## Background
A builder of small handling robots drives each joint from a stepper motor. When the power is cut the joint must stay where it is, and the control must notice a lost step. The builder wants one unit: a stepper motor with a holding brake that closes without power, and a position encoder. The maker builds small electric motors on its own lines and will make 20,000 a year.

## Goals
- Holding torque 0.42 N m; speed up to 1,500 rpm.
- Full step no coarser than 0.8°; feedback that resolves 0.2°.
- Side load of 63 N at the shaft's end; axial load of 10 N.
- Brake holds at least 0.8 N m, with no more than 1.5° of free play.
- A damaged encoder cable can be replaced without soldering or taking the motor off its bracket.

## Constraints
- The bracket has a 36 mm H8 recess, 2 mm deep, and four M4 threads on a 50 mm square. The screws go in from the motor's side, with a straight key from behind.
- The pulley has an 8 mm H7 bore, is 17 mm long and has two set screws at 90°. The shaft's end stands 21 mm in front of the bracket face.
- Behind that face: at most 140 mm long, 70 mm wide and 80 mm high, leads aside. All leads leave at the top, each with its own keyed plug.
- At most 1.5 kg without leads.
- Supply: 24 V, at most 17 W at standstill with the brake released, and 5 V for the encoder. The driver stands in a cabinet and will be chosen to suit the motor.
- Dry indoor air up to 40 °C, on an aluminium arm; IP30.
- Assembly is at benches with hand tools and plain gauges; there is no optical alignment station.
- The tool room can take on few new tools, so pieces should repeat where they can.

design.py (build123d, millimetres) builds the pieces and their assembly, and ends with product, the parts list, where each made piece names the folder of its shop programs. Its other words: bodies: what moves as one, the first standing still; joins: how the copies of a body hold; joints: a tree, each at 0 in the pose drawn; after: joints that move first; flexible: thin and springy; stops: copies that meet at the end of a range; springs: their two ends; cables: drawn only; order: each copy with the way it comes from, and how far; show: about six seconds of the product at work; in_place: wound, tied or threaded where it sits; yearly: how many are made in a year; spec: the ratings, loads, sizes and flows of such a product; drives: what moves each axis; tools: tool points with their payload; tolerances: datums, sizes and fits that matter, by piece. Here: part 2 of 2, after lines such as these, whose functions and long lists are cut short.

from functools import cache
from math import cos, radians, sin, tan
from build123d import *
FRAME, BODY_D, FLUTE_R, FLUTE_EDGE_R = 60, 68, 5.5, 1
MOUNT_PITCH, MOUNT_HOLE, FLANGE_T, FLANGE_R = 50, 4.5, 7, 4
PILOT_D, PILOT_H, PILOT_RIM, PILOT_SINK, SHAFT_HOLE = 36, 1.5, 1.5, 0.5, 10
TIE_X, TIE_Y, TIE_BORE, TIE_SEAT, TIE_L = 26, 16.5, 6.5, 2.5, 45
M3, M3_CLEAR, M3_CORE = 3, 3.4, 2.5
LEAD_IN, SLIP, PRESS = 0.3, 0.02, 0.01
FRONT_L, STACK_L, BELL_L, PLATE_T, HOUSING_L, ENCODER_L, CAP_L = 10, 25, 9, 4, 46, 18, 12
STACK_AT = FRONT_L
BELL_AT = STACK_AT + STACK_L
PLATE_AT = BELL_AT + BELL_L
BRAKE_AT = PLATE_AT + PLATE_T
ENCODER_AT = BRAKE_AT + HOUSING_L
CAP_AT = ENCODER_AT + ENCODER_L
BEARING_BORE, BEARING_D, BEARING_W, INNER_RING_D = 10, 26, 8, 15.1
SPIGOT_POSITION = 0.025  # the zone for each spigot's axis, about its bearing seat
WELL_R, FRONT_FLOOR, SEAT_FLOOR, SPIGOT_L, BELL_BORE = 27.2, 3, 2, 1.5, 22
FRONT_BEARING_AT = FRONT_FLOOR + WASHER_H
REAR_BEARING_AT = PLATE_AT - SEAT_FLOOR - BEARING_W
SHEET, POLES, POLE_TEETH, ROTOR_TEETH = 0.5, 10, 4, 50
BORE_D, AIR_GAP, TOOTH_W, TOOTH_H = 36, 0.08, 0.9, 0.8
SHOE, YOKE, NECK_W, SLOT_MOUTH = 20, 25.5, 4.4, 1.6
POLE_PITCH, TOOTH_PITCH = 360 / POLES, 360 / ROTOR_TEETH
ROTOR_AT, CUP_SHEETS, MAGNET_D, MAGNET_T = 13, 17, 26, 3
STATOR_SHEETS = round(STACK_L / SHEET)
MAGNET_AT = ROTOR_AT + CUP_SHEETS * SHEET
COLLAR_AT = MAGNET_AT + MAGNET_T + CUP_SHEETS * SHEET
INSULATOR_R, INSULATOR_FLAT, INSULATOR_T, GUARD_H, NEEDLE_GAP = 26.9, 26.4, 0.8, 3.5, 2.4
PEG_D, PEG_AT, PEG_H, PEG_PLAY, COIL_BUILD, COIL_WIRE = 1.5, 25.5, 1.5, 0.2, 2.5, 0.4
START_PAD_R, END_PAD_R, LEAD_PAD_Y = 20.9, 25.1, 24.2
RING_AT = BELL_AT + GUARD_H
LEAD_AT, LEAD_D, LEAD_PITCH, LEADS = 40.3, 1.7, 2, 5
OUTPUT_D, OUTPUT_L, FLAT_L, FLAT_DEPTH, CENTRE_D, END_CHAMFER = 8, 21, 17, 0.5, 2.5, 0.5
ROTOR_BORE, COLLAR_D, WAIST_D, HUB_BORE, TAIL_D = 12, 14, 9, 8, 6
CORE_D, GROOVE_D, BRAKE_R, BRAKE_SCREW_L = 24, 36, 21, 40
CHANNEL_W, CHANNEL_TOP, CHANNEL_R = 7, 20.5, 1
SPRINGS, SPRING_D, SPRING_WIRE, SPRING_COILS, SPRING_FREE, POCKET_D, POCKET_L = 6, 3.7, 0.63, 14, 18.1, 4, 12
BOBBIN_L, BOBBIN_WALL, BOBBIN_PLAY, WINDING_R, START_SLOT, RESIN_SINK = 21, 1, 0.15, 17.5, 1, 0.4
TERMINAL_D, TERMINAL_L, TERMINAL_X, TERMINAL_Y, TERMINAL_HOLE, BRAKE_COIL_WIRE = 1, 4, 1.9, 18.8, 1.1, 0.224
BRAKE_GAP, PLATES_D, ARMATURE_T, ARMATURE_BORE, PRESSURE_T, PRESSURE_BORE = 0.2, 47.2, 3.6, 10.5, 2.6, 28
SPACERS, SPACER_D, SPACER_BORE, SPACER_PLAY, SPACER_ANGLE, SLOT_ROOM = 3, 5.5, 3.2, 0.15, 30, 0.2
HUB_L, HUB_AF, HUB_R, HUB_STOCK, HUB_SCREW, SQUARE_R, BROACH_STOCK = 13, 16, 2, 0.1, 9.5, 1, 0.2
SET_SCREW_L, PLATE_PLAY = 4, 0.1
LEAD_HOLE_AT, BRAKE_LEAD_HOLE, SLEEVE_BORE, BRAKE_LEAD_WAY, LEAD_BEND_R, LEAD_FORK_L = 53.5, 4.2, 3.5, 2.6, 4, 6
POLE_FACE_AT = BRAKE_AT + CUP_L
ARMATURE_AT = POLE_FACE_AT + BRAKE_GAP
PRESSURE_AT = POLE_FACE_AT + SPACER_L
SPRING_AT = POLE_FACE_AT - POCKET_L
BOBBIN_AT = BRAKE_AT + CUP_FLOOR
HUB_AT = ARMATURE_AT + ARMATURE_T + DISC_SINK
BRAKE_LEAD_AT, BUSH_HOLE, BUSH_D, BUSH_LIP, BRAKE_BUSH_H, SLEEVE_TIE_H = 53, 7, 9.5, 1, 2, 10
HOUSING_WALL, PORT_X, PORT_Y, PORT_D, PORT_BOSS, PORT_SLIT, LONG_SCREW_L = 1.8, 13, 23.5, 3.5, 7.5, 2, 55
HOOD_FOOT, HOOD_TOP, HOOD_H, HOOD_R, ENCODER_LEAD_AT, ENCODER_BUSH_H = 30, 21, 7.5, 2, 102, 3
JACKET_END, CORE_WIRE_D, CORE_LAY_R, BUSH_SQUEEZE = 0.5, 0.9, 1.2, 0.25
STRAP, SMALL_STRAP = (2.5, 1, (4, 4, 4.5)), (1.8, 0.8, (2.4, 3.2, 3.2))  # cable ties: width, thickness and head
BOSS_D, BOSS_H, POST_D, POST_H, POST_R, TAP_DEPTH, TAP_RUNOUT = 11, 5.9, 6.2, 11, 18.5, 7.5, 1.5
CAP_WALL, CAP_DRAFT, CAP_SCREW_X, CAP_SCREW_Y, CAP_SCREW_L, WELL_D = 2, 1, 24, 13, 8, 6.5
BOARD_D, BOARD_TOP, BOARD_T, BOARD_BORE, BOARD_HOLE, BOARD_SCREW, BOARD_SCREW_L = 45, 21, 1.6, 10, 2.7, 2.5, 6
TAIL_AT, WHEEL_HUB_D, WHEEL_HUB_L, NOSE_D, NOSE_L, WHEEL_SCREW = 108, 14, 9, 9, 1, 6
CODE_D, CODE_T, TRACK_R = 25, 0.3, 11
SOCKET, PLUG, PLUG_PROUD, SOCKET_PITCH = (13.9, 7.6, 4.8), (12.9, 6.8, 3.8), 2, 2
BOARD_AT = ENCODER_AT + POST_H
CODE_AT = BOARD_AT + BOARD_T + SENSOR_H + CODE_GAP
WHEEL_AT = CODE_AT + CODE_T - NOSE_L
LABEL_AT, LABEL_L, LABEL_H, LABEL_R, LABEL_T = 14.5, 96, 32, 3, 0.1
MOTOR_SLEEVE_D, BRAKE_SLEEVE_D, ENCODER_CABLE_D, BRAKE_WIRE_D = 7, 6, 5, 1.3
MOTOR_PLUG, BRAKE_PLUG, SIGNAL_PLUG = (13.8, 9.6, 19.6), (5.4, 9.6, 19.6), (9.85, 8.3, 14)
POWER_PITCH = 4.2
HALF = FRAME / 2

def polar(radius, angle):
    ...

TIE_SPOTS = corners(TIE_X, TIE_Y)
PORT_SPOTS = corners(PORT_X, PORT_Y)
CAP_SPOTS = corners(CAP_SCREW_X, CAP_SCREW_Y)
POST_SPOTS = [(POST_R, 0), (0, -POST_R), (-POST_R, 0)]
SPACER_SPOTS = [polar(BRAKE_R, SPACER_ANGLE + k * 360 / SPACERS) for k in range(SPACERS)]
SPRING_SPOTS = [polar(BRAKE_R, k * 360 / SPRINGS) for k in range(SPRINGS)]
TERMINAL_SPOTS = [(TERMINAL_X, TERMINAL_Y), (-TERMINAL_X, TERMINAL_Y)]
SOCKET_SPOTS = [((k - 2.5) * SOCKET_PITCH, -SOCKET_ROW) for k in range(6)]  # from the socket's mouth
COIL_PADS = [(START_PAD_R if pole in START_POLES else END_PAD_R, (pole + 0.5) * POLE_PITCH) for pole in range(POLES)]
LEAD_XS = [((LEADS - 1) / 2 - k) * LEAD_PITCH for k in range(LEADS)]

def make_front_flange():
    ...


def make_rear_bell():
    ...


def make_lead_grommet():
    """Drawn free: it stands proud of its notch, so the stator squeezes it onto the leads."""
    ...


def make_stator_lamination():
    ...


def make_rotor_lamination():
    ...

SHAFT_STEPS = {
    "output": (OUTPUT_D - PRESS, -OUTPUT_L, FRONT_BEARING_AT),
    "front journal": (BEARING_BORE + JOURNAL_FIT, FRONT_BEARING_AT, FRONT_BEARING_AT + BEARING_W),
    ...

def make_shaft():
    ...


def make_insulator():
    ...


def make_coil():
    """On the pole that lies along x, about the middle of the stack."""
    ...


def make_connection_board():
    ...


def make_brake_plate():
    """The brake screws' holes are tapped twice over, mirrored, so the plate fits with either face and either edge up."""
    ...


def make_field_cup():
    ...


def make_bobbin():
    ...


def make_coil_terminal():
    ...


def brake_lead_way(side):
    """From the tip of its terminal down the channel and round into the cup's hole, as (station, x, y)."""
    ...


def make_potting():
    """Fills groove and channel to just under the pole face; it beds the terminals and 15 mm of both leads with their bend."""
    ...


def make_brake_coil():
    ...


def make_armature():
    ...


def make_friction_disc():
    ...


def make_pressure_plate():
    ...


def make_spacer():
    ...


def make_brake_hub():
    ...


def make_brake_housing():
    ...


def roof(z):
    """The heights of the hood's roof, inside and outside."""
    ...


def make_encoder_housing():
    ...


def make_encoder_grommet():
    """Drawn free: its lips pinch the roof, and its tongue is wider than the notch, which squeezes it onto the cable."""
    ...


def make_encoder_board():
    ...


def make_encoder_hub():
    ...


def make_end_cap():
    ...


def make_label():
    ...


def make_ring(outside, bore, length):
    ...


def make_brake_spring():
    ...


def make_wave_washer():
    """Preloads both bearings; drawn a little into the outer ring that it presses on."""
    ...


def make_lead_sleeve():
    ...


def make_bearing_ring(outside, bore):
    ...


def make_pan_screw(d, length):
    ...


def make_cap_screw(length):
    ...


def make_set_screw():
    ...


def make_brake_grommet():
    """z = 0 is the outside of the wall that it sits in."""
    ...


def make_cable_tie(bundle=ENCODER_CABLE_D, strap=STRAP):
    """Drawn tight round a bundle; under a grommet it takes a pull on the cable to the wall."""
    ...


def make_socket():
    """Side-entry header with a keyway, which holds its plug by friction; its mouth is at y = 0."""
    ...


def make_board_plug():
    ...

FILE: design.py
def make_lead_plug(size, columns, rows, pitch):
    """A latching crimp housing; the lead enters at z = 0."""
    width, height, length = size
    with BuildPart() as plug:
        with BuildSketch():
            RectangleRounded(width, height, 0.8)
        extrude(amount=0.6 * length)
        with BuildSketch(Plane.XY.offset(0.6 * length)):
            with GridLocations(pitch, pitch, columns, rows):
                Rectangle(0.85 * pitch, 0.85 * pitch)
                Rectangle(pitch / 2, pitch / 2, mode=Mode.SUBTRACT)
        extrude(amount=0.4 * length)
        with Locations((0, height / 2, 0.3 * length)):
            Box(3.5, 1.5, 2, align=(Align.CENTER, Align.MIN, Align.MIN))
        with Locations((0, height / 2 + 1.5, 0.1 * length)):
            Box(3.5, 1, 0.7 * length, align=(Align.CENTER, Align.MIN, Align.MIN))
    return plug.part


# Placing

MOTOR = Plane((0, 0, HALF), x_dir=(-1, 0, 0), z_dir=(0, 1, 0))
OVER = Rot(0, 180, 0)
RADIAL = Rot(-90, 0, 0)


def at(station, x=0, y=0):
    return MOTOR.location * Pos(x, y, station)


def spot(station, x=0, y=0):
    return [round(v, 2) for v in at(station, x, y).position]


def lead(d, finish, points, first=None, last=None):
    """A cable through the points, each passed in the direction from the one before to the one after."""
    path = [Vector(*p) for p in points]
    legs = [(b - a).normalized() for a, b in zip(path, path[1:])]
    ways = [Vector(*first) if first else legs[0], *[a + b for a, b in zip(legs, legs[1:])], Vector(*last) if last else legs[-1]]
    return {"d": d, "finish": finish, "through": [["frame", list(p), list(w.normalized())] for p, w in zip(path, ways)]}


def lead_end(points):
    way = Vector(*points[-1]) - Vector(*points[-2])
    return Plane(points[-1], x_dir=Vector(0, 0, 1).cross(way), z_dir=way).location


SLEEVE_FROM = 71
MOTOR_RUN = [(0, LEAD_AT, SLEEVE_FROM), (-2, 40, 79), (-9, 40, 82), (-17, 38, 78), (-27, 34, 69), (-39, 30, 59), (-49, 26, 48),
             (-59, 23, 35), (-67, 19, 17), (-61, 20, 5.5), (-53, 35, 4), (-60, 49, 6), (-72, 52, 19), (-73, 53, 38),
             (-68, 58, 54), (-63, 63, 66), (-55, 69, 77), (-48, 76, 82), (-45, 86, 79), (-47, 91, 72), (-52, 92, 67),
             (-58, 89, 65.5), (-62, 87, 66)]
BRAKE_RUN = [(0, BRAKE_LEAD_AT, FRAME + BRAKE_BUSH_H), (0, BRAKE_LEAD_AT, 71), (-6, 53, 79), (-15, 52, 82), (-25, 48, 80),
             (-36, 43, 71), (-49, 39, 60), (-63, 34, 49), (-76, 30, 35), (-82, 27, 18), (-84, 29, 6), (-84, 41, 3.5), (-79, 62, 3.1),
             (-71, 78, 3.1), (-69, 84, 3.1)]
SIGNAL_RUN = [(0, ENCODER_LEAD_AT, FRAME + JACKET_END), (0, ENCODER_LEAD_AT, 70), (-4, 101, 74.5), (-13, 98, 76.5), (-26, 90, 74),
              (-36, 81, 70), (-43, 66, 69), (-52, 54, 70), (-62, 46, 63), (-73, 34, 51), (-82, 24, 39), (-87, 19, 28),
              (-91, 17, 14), (-92, 16, 4.5), (-82, 18, 2.6), (-73, 25, 2.6), (-72, 42, 2.6), (-68, 62, 2.6), (-54, 78, 4.15), (-51, 84, 4.15)]
LEAD_COLOURS = ("red", "blue", "black", "green", "orange")  # in their order round the pentagon

if __name__ == "__main__":
    bearing_stations = (FRONT_BEARING_AT, REAR_BEARING_AT)
    hub_screw_top = HUB_BORE / 2 - FLAT_DEPTH + SET_SCREW_L
    under_grommet = roof(ENCODER_LEAD_AT - ENCODER_AT)[0] - BUSH_LIP
    assembly = Compound(children=[
        at(0) * make_front_flange(),  # Front flange-1
        *[at(STACK_AT + k * SHEET) * make_stator_lamination() for k in range(STATOR_SHEETS)],  # Stator lamination
        at(STACK_AT) * OVER * make_insulator(),  # Insulator-1
        at(BELL_AT) * make_insulator(),  # Insulator-2
        *[at(STACK_AT + STACK_L / 2) * Rot(0, 0, k * POLE_PITCH) * make_coil() for k in range(POLES)],  # Stator coil
        at(RING_AT) * make_connection_board(),  # Connection board-1
        at(BELL_AT) * make_rear_bell(),  # Rear bell-1
        at(BELL_AT) * make_lead_grommet(),  # Lead grommet-1
        *[at(TIE_SEAT, *p) * OVER * make_pan_screw(M3, TIE_L) for p in TIE_SPOTS],  # Tie screw
        at(0) * make_shaft(),  # Shaft-1
        *[at(COLLAR_AT - k * SHEET) * OVER * make_rotor_lamination() for k in range(CUP_SHEETS)],  # Rotor lamination
        *[at(MAGNET_AT - (k + 1) * SHEET) * make_rotor_lamination() for k in range(CUP_SHEETS)],  # Rotor lamination
        at(MAGNET_AT) * make_ring(MAGNET_D, ROTOR_BORE + 0.1, MAGNET_T),  # Rotor magnet-1
        *[at(s) * make_bearing_ring(INNER_RING_D, BEARING_BORE) for s in bearing_stations],  # Bearing inner ring
        *[at(s) * make_bearing_ring(BEARING_D, INNER_RING_D + 0.6) for s in bearing_stations],  # Bearing outer ring
        at(FRONT_FLOOR) * make_wave_washer(),  # Wave washer-1
        at(PLATE_AT) * make_brake_plate(),  # Brake plate-1
        at(BRAKE_AT) * make_field_cup(),  # Field cup-1
        at(BOBBIN_AT) * make_bobbin(),  # Bobbin-1
        at(BOBBIN_AT) * make_brake_coil(),  # Brake coil-1
        *[at(BOBBIN_AT + BOBBIN_L, *p) * make_coil_terminal() for p in TERMINAL_SPOTS],  # Coil terminal
        at(LEAD_HOLE_AT, 0, CHANNEL_TOP) * RADIAL * make_lead_sleeve(),  # Lead sleeve-1
        at(BOBBIN_AT) * make_potting(),  # Potting-1
        *[at(SPRING_AT, *p) * make_brake_spring() for p in SPRING_SPOTS],  # Brake spring
        *[at(POLE_FACE_AT, *p) * make_spacer() for p in SPACER_SPOTS],  # Spacer
        at(ARMATURE_AT) * make_armature(),  # Armature-1
        at(PRESSURE_AT) * OVER * make_friction_disc(),  # Friction disc-1
        at(PRESSURE_AT) * make_pressure_plate(),  # Pressure plate-1
        *[at(PRESSURE_AT + PRESSURE_T, *p) * make_cap_screw(BRAKE_SCREW_L) for p in SPACER_SPOTS],  # Brake screw
        at(HUB_AT) * make_brake_hub(),  # Brake hub-1
        *[at(HUB_AT + HUB_SCREW) * Rot(0, 0, a) * Pos(0, hub_screw_top) * RADIAL * make_set_screw() for a in (0, 90)],  # Set screw
        at(BRAKE_AT) * make_brake_housing(),  # Brake housing-1
        at(BRAKE_LEAD_AT, 0, HALF) * RADIAL * make_brake_grommet(),  # Brake grommet-1
        at(BRAKE_LEAD_AT, 0, HALF - HOUSING_WALL - BUSH_LIP) * RADIAL * make_cable_tie(BRAKE_LEAD_WAY, SMALL_STRAP),  # Lead tie-1
        at(BRAKE_LEAD_AT, 0, HALF + SLEEVE_TIE_H) * RADIAL * Rot(0, 0, 60) * make_cable_tie(BRAKE_SLEEVE_D, SMALL_STRAP),  # Sleeve tie-1
        at(ENCODER_AT) * make_encoder_housing(),  # Encoder housing-1
        at(ENCODER_AT) * make_encoder_grommet(),  # Encoder grommet-1
        at(ENCODER_LEAD_AT, 0, under_grommet) * RADIAL * make_cable_tie(),  # Cable tie-1
        *[at(ENCODER_AT + BOSS_H, *p) * make_cap_screw(LONG_SCREW_L) for p in PORT_SPOTS],  # Housing screw
        at(BOARD_AT) * make_encoder_board(),  # Encoder board-1
        *[at(BOARD_AT + BOARD_T, *p) * make_pan_screw(BOARD_SCREW, BOARD_SCREW_L) for p in POST_SPOTS],  # Board screw
        at(BOARD_AT + BOARD_T, 0, BOARD_TOP) * make_socket(),  # Encoder socket-1
        at(BOARD_AT + BOARD_T + SOCKET[2] / 2, 0, BOARD_TOP + PLUG_PROUD) * make_board_plug(),  # Board plug-1
        at(WHEEL_AT) * make_encoder_hub(),  # Encoder hub-1
        at(CODE_AT) * make_ring(CODE_D, NOSE_D, CODE_T),  # Code disc-1
        at(WHEEL_AT + WHEEL_SCREW, 0, TAIL_D / 2 - FLAT_DEPTH + SET_SCREW_L) * RADIAL * make_set_screw(),  # Set screw-3
        at(CAP_AT) * make_end_cap(),  # End cap-1
        *[at(CAP_AT + CAP_WALL, *p) * make_pan_screw(M3, CAP_SCREW_L) for p in CAP_SPOTS],  # Cap screw
        Location((HALF, LABEL_AT + LABEL_L / 2, HALF), (0, 90, 0)) * make_label(),  # Label-1
        lead_end(MOTOR_RUN) * make_lead_plug(MOTOR_PLUG, 3, 2, POWER_PITCH),  # Motor plug-1
        lead_end(BRAKE_RUN) * Rot(0, 0, -90) * make_lead_plug(BRAKE_PLUG, 1, 2, POWER_PITCH),  # Brake plug-1
        lead_end(SIGNAL_RUN) * make_lead_plug(SIGNAL_PLUG, 3, 2, 3),  # Encoder plug-1
    ])


def copies(name, count, first=1):
    return [f"{name}-{k}" for k in range(first, first + count)]


def put(names, way, travel):
    return {"put": [names] if isinstance(names, str) else names, "from": way, "travel": travel}


def coil_lead(radius, angle):
    """From a coil's free end up its slot to its pad on the connection board."""
    return lead(COIL_WIRE, "copper", [spot(BELL_AT, *polar(SHOE + 3, angle - 4)), spot(RING_AT, *polar(radius, angle))])


def brake_lead(side, colour):
    """Soldered to its terminal; it leaves through resin, tie and grommet, and runs in the sleeve to its own way of the plug."""
    points = [*brake_lead_way(side), (BRAKE_LEAD_AT, side * BRAKE_WIRE_D / 2, HALF + BRAKE_BUSH_H)]
    through = [["frame", spot(*p), ABOVE if p[0] == BRAKE_LEAD_AT else FRONT] for p in points]
    aside = MOTOR.x_dir
    for body, centre, way in lead(BRAKE_SLEEVE_D, "", BRAKE_RUN)["through"][1:-1]:
        aside = Vector(*way).cross(aside).cross(Vector(*way)).normalized()
        through.append([body, list(Vector(*centre) + aside * side * BRAKE_WIRE_D / 2), way])
    plug = Plane(lead_end(BRAKE_RUN))
    through.append(["frame", list(plug.origin + plug.x_dir * side * POWER_PITCH / 2), list(plug.z_dir)])
    return {"d": BRAKE_WIRE_D, "finish": f"{colour} plastic", "through": through}


def winding_ends():
    """The brake coil's first turn, which comes up the bobbin's slot, and its last, each wrapped round a terminal and soldered."""
    cheek, wrap = BOBBIN_AT + BOBBIN_L - BOBBIN_WALL / 2, BOBBIN_AT + BOBBIN_L - TERMINAL_L / 2
    flank = TERMINAL_X + TERMINAL_D / 2
    first = [spot(cheek, 0, CORE_D / 2 + 2 * BOBBIN_WALL), spot(cheek, 0, WINDING_R), spot(cheek - BOBBIN_WALL, 0, TERMINAL_Y),
             spot(wrap, TERMINAL_X, TERMINAL_Y + TERMINAL_HOLE / 2), spot(wrap, flank, TERMINAL_Y)]
    last = [spot(wrap, *polar(WINDING_R, 120)), spot(wrap, *polar(WINDING_R, 102)), spot(wrap, -flank, TERMINAL_Y)]
    return [lead(BRAKE_COIL_WIRE, "copper", points) for points in (first, last)]


def core_wire(way, colour):
    """From its place in the board plug into the encoder cable's jacket."""
    across, along = polar(CORE_LAY_R, (180, 240, 120, 60, 300, 0)[way])
    return lead(CORE_WIRE_D, f"{colour} plastic", [spot(PLUG_AT, SOCKET_SPOTS[way][0], BOARD_TOP + PLUG_PROUD),
                                                   spot(ENCODER_LEAD_AT + along, across, HALF + JACKET_END)], ABOVE, ABOVE)


def crossover(phase):
    """The wire that runs on, in front of the stack, from a phase's first coil to the opposite one."""
    start, ends = 2 * phase * POLE_PITCH, STACK_AT - INSULATOR_T - COIL_BUILD
    return lead(COIL_WIRE, "copper", [spot(ends - (0 < k < 10), *polar(SHOE + 1.5 + 0.25 * k, start + 18 * k)) for k in range(11)])


def bell_tolerances(face, way, *more):
    """A bell seats on the stack and is centred by its spigot in the honed bore; spigot and bearing seat are turned in one chucking."""
    return {"features": [{"at": [0, 0, face + way * SPIGOT_L / 2], "d": BORE_D - SLIP, "size": "h6", "position": SPIGOT_POSITION}, *more]}


def shaft_band(step, size):
    d, start, end = SHAFT_STEPS[step]
    return {"at": [0, 0, (start + end) / 2], "d": d, "size": size}


FRONT, REAR, ABOVE, BELOW, RIGHT = [0, -1, 0], [0, 1, 0], [0, 0, 1], [0, 0, -1], [1, 0, 0]
STATOR = copies("Stator lamination", STATOR_SHEETS)
ROTOR = [*copies("Rotor lamination", CUP_SHEETS), "Rotor magnet-1", *copies("Rotor lamination", CUP_SHEETS, CUP_SHEETS + 1)]
COILS = copies("Stator coil", POLES)
TERMINALS = copies("Coil terminal", 2)
LOCKED = {"Brake plate-1": [*copies("Tie screw", 4), *copies("Brake screw", SPACERS), *copies("Housing screw", 4)],
          "Brake hub-1": copies("Set screw", 2), "Encoder hub-1": ["Set screw-3"],
          "Encoder housing-1": [*copies("Board screw", 3), *copies("Cap screw", 4)]}
PLUG_AT = BOARD_AT + BOARD_T + SOCKET[2] / 2

product = {
    "name": "Five-phase stepper motor, 60 mm frame, with brake and encoder",
    "yearly": 20000,
    "pieces": {
        "Front flange": {"folder": "front_flange", "material": "aluminium A380", "finish": "aluminium"},
        # The laminations' strip comes with an insulating bonding varnish on both faces; each stack is counted to its height
        # The stator is honed and painted as a bonded stack and the rotor is ground on its shaft; each sheet lists these steps
        "Stator lamination": {"folder": "stator_lamination", "material": "electrical steel M400-50A", "finish": "black paint"},
        "Rotor lamination": {"folder": "rotor_lamination", "material": "electrical steel M400-50A", "finish": "steel"},
        "Insulator": {"folder": "insulator", "material": "PBT-GF30 V0", "finish": "white plastic"},
        "Connection board": {"folder": "connection_board", "material": "FR4"},
        "Rear bell": {"folder": "rear_bell", "material": "aluminium A380", "finish": "black paint"},
        "Lead grommet": {"folder": "lead_grommet", "material": "rubber NBR", "finish": "black rubber"},
        "Shaft": {"folder": "shaft", "material": "stainless steel 303", "finish": "stainless steel"},
        "Brake plate": {"folder": "brake_plate", "material": "mild steel S235", "finish": "black paint"},
        # The cup is sintered from pure iron powder
        "Field cup": {"folder": "field_cup", "material": "sintered steel", "finish": "blackened steel"},
        "Bobbin": {"folder": "bobbin", "material": "PBT-GF30 V0", "finish": "white plastic"},
        "Brake spring": {"folder": "brake_spring", "material": "spring steel", "finish": "steel"},
        "Spacer": {"folder": "spacer", "material": "stainless steel 303", "finish": "stainless steel"},
        "Armature": {"folder": "armature", "material": "mild steel S235", "finish": "nickel"},
        # The disc is a phenolic brake lining whose static friction on nickel is 0.35, and 0.25 at the least
        "Friction disc": {"folder": "friction_disc", "material": "bakelite", "finish": "brown plastic"},
        "Pressure plate": {"folder": "pressure_plate", "material": "mild steel S235", "finish": "nickel"},
        "Brake hub": {"folder": "brake_hub", "material": "sintered steel", "finish": "blackened steel"},
        "Brake housing": {"folder": "brake_housing", "material": "aluminium 6063-T6", "finish": "black paint"},
        "Encoder housing": {"folder": "encoder_housing", "material": "aluminium A380", "finish": "black paint"},
        "Encoder grommet": {"folder": "encoder_grommet", "material": "rubber NBR", "finish": "black rubber"},
        "Encoder board": {"folder": "encoder_board", "material": "FR4"},
        "Encoder hub": {"folder": "encoder_hub", "material": "aluminium 6061-T6", "finish": "aluminium"},
        "End cap": {"folder": "end_cap", "material": "PC-ABS V0", "finish": "black plastic"},
        "Label": {"folder": "label", "material": "PET", "finish": "white plastic"},
        # Of the stator coils and the brake coil only the wire is bought: they are wound in place
        "Stator coil": {"bought": "stepper motor stator winding, 35 turns of 0.4 enamelled copper wire, 0.35 ohm, 1.4 A",
                        "material": "copper", "finish": "copper", "grams": 2.9},
        "Rotor magnet": {"bought": "NdFeB rotor ring magnet 26 x 12.1 x 3, N35SH, axial", "finish": "nickel", "grams": 9.4},
        # Both bearings are 6000-2Z/C3
        "Bearing inner ring": {"bought": "BEARING 6000"},
        "Bearing outer ring": {"bought": "BEARING 6000"},
        "Wave washer": {"bought": "wave spring washer for a 26 mm bearing, 25.5 x 20.5 x 0.3, free height 2",
                        "material": "spring steel", "finish": "blackened steel", "grams": 0.4, "flexible": True},
        "Brake coil": {"bought": "brake coil 24 V 11 W, 1250 turns of 0.224 enamelled copper wire in layers, 53 ohm",
                       "material": "copper", "finish": "copper", "grams": 42.5},
        "Coil terminal": {"bought": "tinned brass terminal pin 1 x 4", "material": "brass C260", "finish": "tin", "grams": 0.03},
        "Potting": {"bought": "epoxy potting resin, class F, 1.8 ml", "material": "resin", "finish": "black plastic", "grams": 2.7},
        "Lead sleeve": {"bought": "varnished glass-braid insulating sleeve 3.5 x 3", "material": "fabric", "finish": "white plastic", "grams": 0.05},
        "Code disc": {"bought": "reflective code disc 25 x 9, 500 lines", "material": "stainless steel 304", "finish": "chrome", "grams": 1},
        "Encoder socket": {"bought": "JST S6B-PH-K keyed socket, 6 ways", "finish": "white plastic", "grams": 0.4},
        "Board plug": {"bought": "JST PHR-6 keyed plug, 6 ways", "finish": "white plastic", "grams": 0.4},
        "Brake grommet": {"bought": "cable grommet 2.6 x 7 x 1.8", "material": "rubber NBR", "finish": "black rubber", "grams": 0.3},
        "Cable tie": {"bought": "cable tie 2.5 x 100, tail cut off", "material": "PA6", "finish": "white plastic", "grams": 0.15},
        "Lead tie": {"bought": "cable tie 1.8 x 71, tail cut off", "material": "PA6", "finish": "white plastic", "grams": 0.05},
        "Sleeve tie": {"bought": "black cable tie 1.8 x 71, tail cut off", "material": "PA6", "finish": "black plastic", "grams": 0.06},
        "Motor plug": {"bought": "Molex 5557-06R keyed latching plug, 6 ways, 5 A", "finish": "#c9c6bd plastic", "grams": 3},
        "Brake plug": {"bought": "Molex 5557-02R keyed latching plug, 2 ways, 5 A", "finish": "#c9c6bd plastic", "grams": 1.3},
        "Encoder plug": {"bought": "Molex 43025-0600 keyed latching plug, 6 ways, 2 A", "finish": "black plastic", "grams": 1.3},
        "Tie screw": {"bought": f"JIS B 1111 cross-recess pan head screw M3 x {TIE_L}", "material": "bolt steel 23MnB4", "finish": "zinc steel",
                      "grams": 2.3, "threads": [{"male": True, "d": M3, "pitch": 0.5, "from": [0, 0, 0], "to": [0, 0, -TIE_L]}]},
        "Brake screw": {"bought": f"ISO4762 M3x{BRAKE_SCREW_L}"},
        "Housing screw": {"bought": f"ISO4762 M3x{LONG_SCREW_L}"},
        "Board screw": {"bought": f"ISO7045 M{BOARD_SCREW}x{BOARD_SCREW_L}"},
        "Cap screw": {"bought": f"ISO7045 M3x{CAP_SCREW_L}", "finish": "blackened steel"},
        "Set screw": {"bought": f"ISO4026 M3x{SET_SCREW_L}"},
    },
    "bodies": {
        "frame": ["Front flange-1"],
        # The friction disc turns with the square hub but floats along it
        "rotor": ["Shaft-1", *ROTOR, *copies("Bearing inner ring", 2), "Brake hub-1", "Friction disc-1", "Encoder hub-1",
                  "Code disc-1", *copies("Set screw", 3)],
        "armature": ["Armature-1"],
    },
    "joins": [
        *[[a, b, "glue"] for a, b in zip(STATOR, STATOR[1:])],
        *[[a, b, "glue"] for a, b in zip(ROTOR, ROTOR[1:])],
        *[[name, "Shaft-1", "glue"] for name in ROTOR],
        *[[ring, "Shaft-1", "press"] for ring in copies("Bearing inner ring", 2)],
        # The rear bearing is the fixed one: it keeps the code disc at its gap when the shaft is pulled
        ["Bearing outer ring-2", "Rear bell-1", "glue"],
        *[[coil, "Insulator-2", "tie"] for coil in COILS],
        ["Connection board-1", "Insulator-2", "glue"],
        ["Brake coil-1", "Bobbin-1", "tie"],
        *[[pin, "Bobbin-1", "glue"] for pin in TERMINALS],
        ["Bobbin-1", "Field cup-1", "glue"],
        ["Potting-1", "Field cup-1", "glue"],
        ["Lead sleeve-1", "Field cup-1", "glue"],
        ["Code disc-1", "Encoder hub-1", "glue"],
        ["Encoder socket-1", "Encoder board-1", "solder"],
        ["Board plug-1", "Encoder socket-1", "press"],  # a friction lock that fingers undo
        ["Label-1", "Brake housing-1", "glue"],  # it sticks to the stator and the encoder housing too
        # Thread-locking adhesive; the cap's screws take a cyanoacrylate grade for plastics, as an anaerobic one cracks PC-ABS
        *[[screw, tapped, "glue"] for tapped, screws in LOCKED.items() for screw in screws],
    ],
    "joints": [
        {"name": "shaft", "type": "hinge", "on": "frame", "moves": "rotor", "at": spot(0), "axis": FRONT, "after": {"brake": BRAKE_GAP}},
        {"name": "brake", "type": "slide", "on": "frame", "moves": "armature", "at": spot(ARMATURE_AT), "axis": FRONT,
         "range": [0, BRAKE_GAP]},
    ],
    "stops": [{"joint": "brake", "at": 0, "between": ["Armature-1", "Friction disc-1"]},
              {"joint": "brake", "at": BRAKE_GAP, "between": ["Armature-1", "Field cup-1"]}],
    # Six springs of 23.3 N on two bands of 16.3 mm mean radius hold 1.6 N m at friction 0.35, and the rated 0.8 N m down to 0.18.
    # Against their 140 N the coil, at 100 C and 21.6 V, pulls 260 N across the new gap and 170 N at the wear limit of 0.3,
    # the drop in the iron counted; it lifts the armature up to a gap of 0.34.
    "springs": [{"copy": name, "from": ["frame", spot(SPRING_AT, *p)], "to": ["armature", spot(ARMATURE_AT, *p)]}
                for name, p in zip(copies("Brake spring", SPRINGS), SPRING_SPOTS)],
    # A stepper has one rating, its holding torque, and gives less as it speeds up
    "drives": [{"joint": "shaft", "by": ["Stator coil-1", "Rotor magnet-1"], "rated": 0.42, "peak": 0.42, "speed": 9000, "brake": True}],
    # The payload is the rated side load of 63 N on the shaft's end
    "tools": [{"on": "Shaft-1", "at": spot(-OUTPUT_L), "payload_kg": 6.4}],
    # Rails, all from the driver's cabinet, whose stop button cuts the first two and so closes the brake:
    #   phases   24 V chopped to 1.4 A a phase: motor plug, five AWG22 leads, connection board, ten coils in a pentagon
    #   brake    24 V 0.45 A from the brake output with its flyback diode: brake plug, two AWG24 leads, coil terminals, brake coil
    #   encoder  5 V 0.15 A; A and B return as RS-422 pairs: encoder plug, six-core cable, board plug, encoder board
    "cables": [
        lead(MOTOR_SLEEVE_D, "black rubber", MOTOR_RUN, first=ABOVE),
        lead(BRAKE_SLEEVE_D, "black rubber", BRAKE_RUN),
        lead(ENCODER_CABLE_D, "black rubber", SIGNAL_RUN),
        *[lead(LEAD_D, f"{colour} plastic", [spot(LEAD_AT, x, LEAD_PAD_Y), spot(LEAD_AT, x, HALF + 1),
                                             spot(LEAD_AT, 0.65 * x, SLEEVE_FROM - HALF)], last=ABOVE)
          for colour, x in zip(LEAD_COLOURS, LEAD_XS)],
        *[coil_lead(*pad) for pad in COIL_PADS],
        *[crossover(phase) for phase in range(LEADS)],
        brake_lead(1, "red"),
        brake_lead(-1, "black"),
        *winding_ends(),
        *[core_wire(way, colour) for way, colour in enumerate(("yellow", "green", "grey", "white", "black", "red"))],
    ],
    "order": [
        # The rotor's two stacks are bonded aside, and a toothed jig holds them half a pitch apart while their glue sets
        {"group": "rotor", "steps": [
            {"put": ["Shaft-1"]},
            *[put(name, FRONT, 60) for name in ROTOR],
            put(["Bearing inner ring-1", "Bearing outer ring-1"], FRONT, 40),
            put(["Bearing inner ring-2", "Bearing outer ring-2"], REAR, 90)]},
        {"group": "stator", "steps": [
            {"put": STATOR[:1]},
            *[put(name, REAR, 3) for name in STATOR[1:]],
            put("Insulator-1", FRONT, 15),
            put("Insulator-2", REAR, 15),
            {"put": COILS, "in_place": "wound"},
            put("Connection board-1", REAR, 5),
            put("Lead grommet-1", ABOVE, 12)]},
        {"group": "spool", "steps": [{"put": ["Bobbin-1"]}, {"put": ["Brake coil-1"], "in_place": "wound"}, put(TERMINALS, REAR, 6)]},
        # The leads, still without their plug, go down the channel and out of its hole ahead of the spool.
        # The sleeve's glue seals round them, and the resin is poured with the pole face up.
        {"group": "field", "steps": [{"put": ["Field cup-1"]}, put("@spool", REAR, 30), put("Lead sleeve-1", ABOVE, 12),
                                     {"put": ["Potting-1"], "in_place": "poured"}]},
        {"group": "board", "steps": [{"put": ["Encoder board-1"]}, put("Encoder socket-1", REAR, 10)]},
        {"group": "code wheel", "steps": [{"put": ["Encoder hub-1"]}, put("Code disc-1", FRONT, 5)]},
        {"group": "relief", "steps": [{"put": ["Encoder grommet-1"]}, put("Cable tie-1", BELOW, 10)]},
        {"put": ["Rear bell-1"]},
        put("@stator", FRONT, 15),
        put("@rotor", FRONT, 120),  # the compound in the rear seat cures under the wave washer's preload
        put("Wave washer-1", FRONT, 30),
        put("Front flange-1", FRONT, 40),
        put("Brake plate-1", REAR, 80),
        put("@field", REAR, 80),  # its spigot holds the plate on centre while the tie screws are tightened
        put(copies("Tie screw", 4), FRONT, 50),
        put(copies("Brake spring", SPRINGS), REAR, 20),
        put("Armature-1", REAR, 50),  # the powered coil holds it down until the brake screws are tight
        put("Brake hub-1", REAR, 45),
        put("Set screw-1", ABOVE, 30),
        put("Set screw-2", RIGHT, 30),
        put(copies("Spacer", SPACERS), REAR, 15),
        put("Friction disc-1", REAR, 45),
        put("Pressure plate-1", REAR, 40),
        put(copies("Brake screw", SPACERS), REAR, 45),
        {"put": ["Lead tie-1"], "in_place": "tied"},
        put("Brake grommet-1", ABOVE, 15),
        put("Brake housing-1", REAR, 75),
        put("Encoder housing-1", REAR, 30),
        put(copies("Housing screw", 4), REAR, 70),
        put("@board", REAR, 20),

        put(copies("Board screw", 3), REAR, 15),
        put("@relief", REAR, 20),
        {"put": ["Board plug-1"], "path": [[0, 0, 6], [0, 15, 0]]},
        put("Encoder plug-1", ABOVE, 30),
        # The disc stops on a cranked gauge of CODE_GAP laid on the sensor; the gauge is drawn out sideways once the set screw is tight
        put("@code wheel", REAR, 15),
        put("Set screw-3", ABOVE, 40),
        put("End cap-1", REAR, 15),
        put(copies("Cap screw", 4), REAR, 20),
        put("Label-1", RIGHT, 10),
        {"put": ["Sleeve tie-1"], "in_place": "tied"},
        put(["Motor plug-1", "Brake plug-1"], ABOVE, 30),
    ],
    "show": [
        {"move": {"brake": BRAKE_GAP}, "seconds": 0.4},
        *[{"move": {"shaft": angle}, "seconds": 0.6} for angle in (90, 180, 360)],
        {"move": {"shaft": 1080}, "seconds": 2, "steady": True},
        {"move": {"shaft": 720}, "seconds": 1.4},
        {"move": {"brake": 0}, "seconds": 0.4},
    ],
    "tolerances": {
        # The bands lie about the sizes as drawn: they give the pilot 36 h8, the output 8 h7 and the journals 10 k5
        "Front flange": bell_tolerances(FRONT_L, 1, {"at": [0, 0, -PILOT_H / 2], "d": PILOT_D - SLIP, "size": "js8"}),
        "Shaft": {"features": [shaft_band("output", "js6"), shaft_band("front journal", "js5"), shaft_band("rear journal", "js5")]},
        "Rear bell": bell_tolerances(0, -1),
        "Stator lamination": {"features": [{"at": [0, 0, SHEET / 2], "d": BORE_D, "size": "H6"}]},
    },
    "spec": {
        "grams": 1150,
        "volts": 24, "watts": 17, "ip": 30,
        "mates": [["Front flange-1", f"holes {MOUNT_PITCH}"]],
        "loads": [{"on": "Shaft-1", "newtons": 63, "way": [0, 0, -1], "at": spot(-OUTPUT_L)}, {"joint": "shaft", "newton_metres": 0.42}],
    },
}
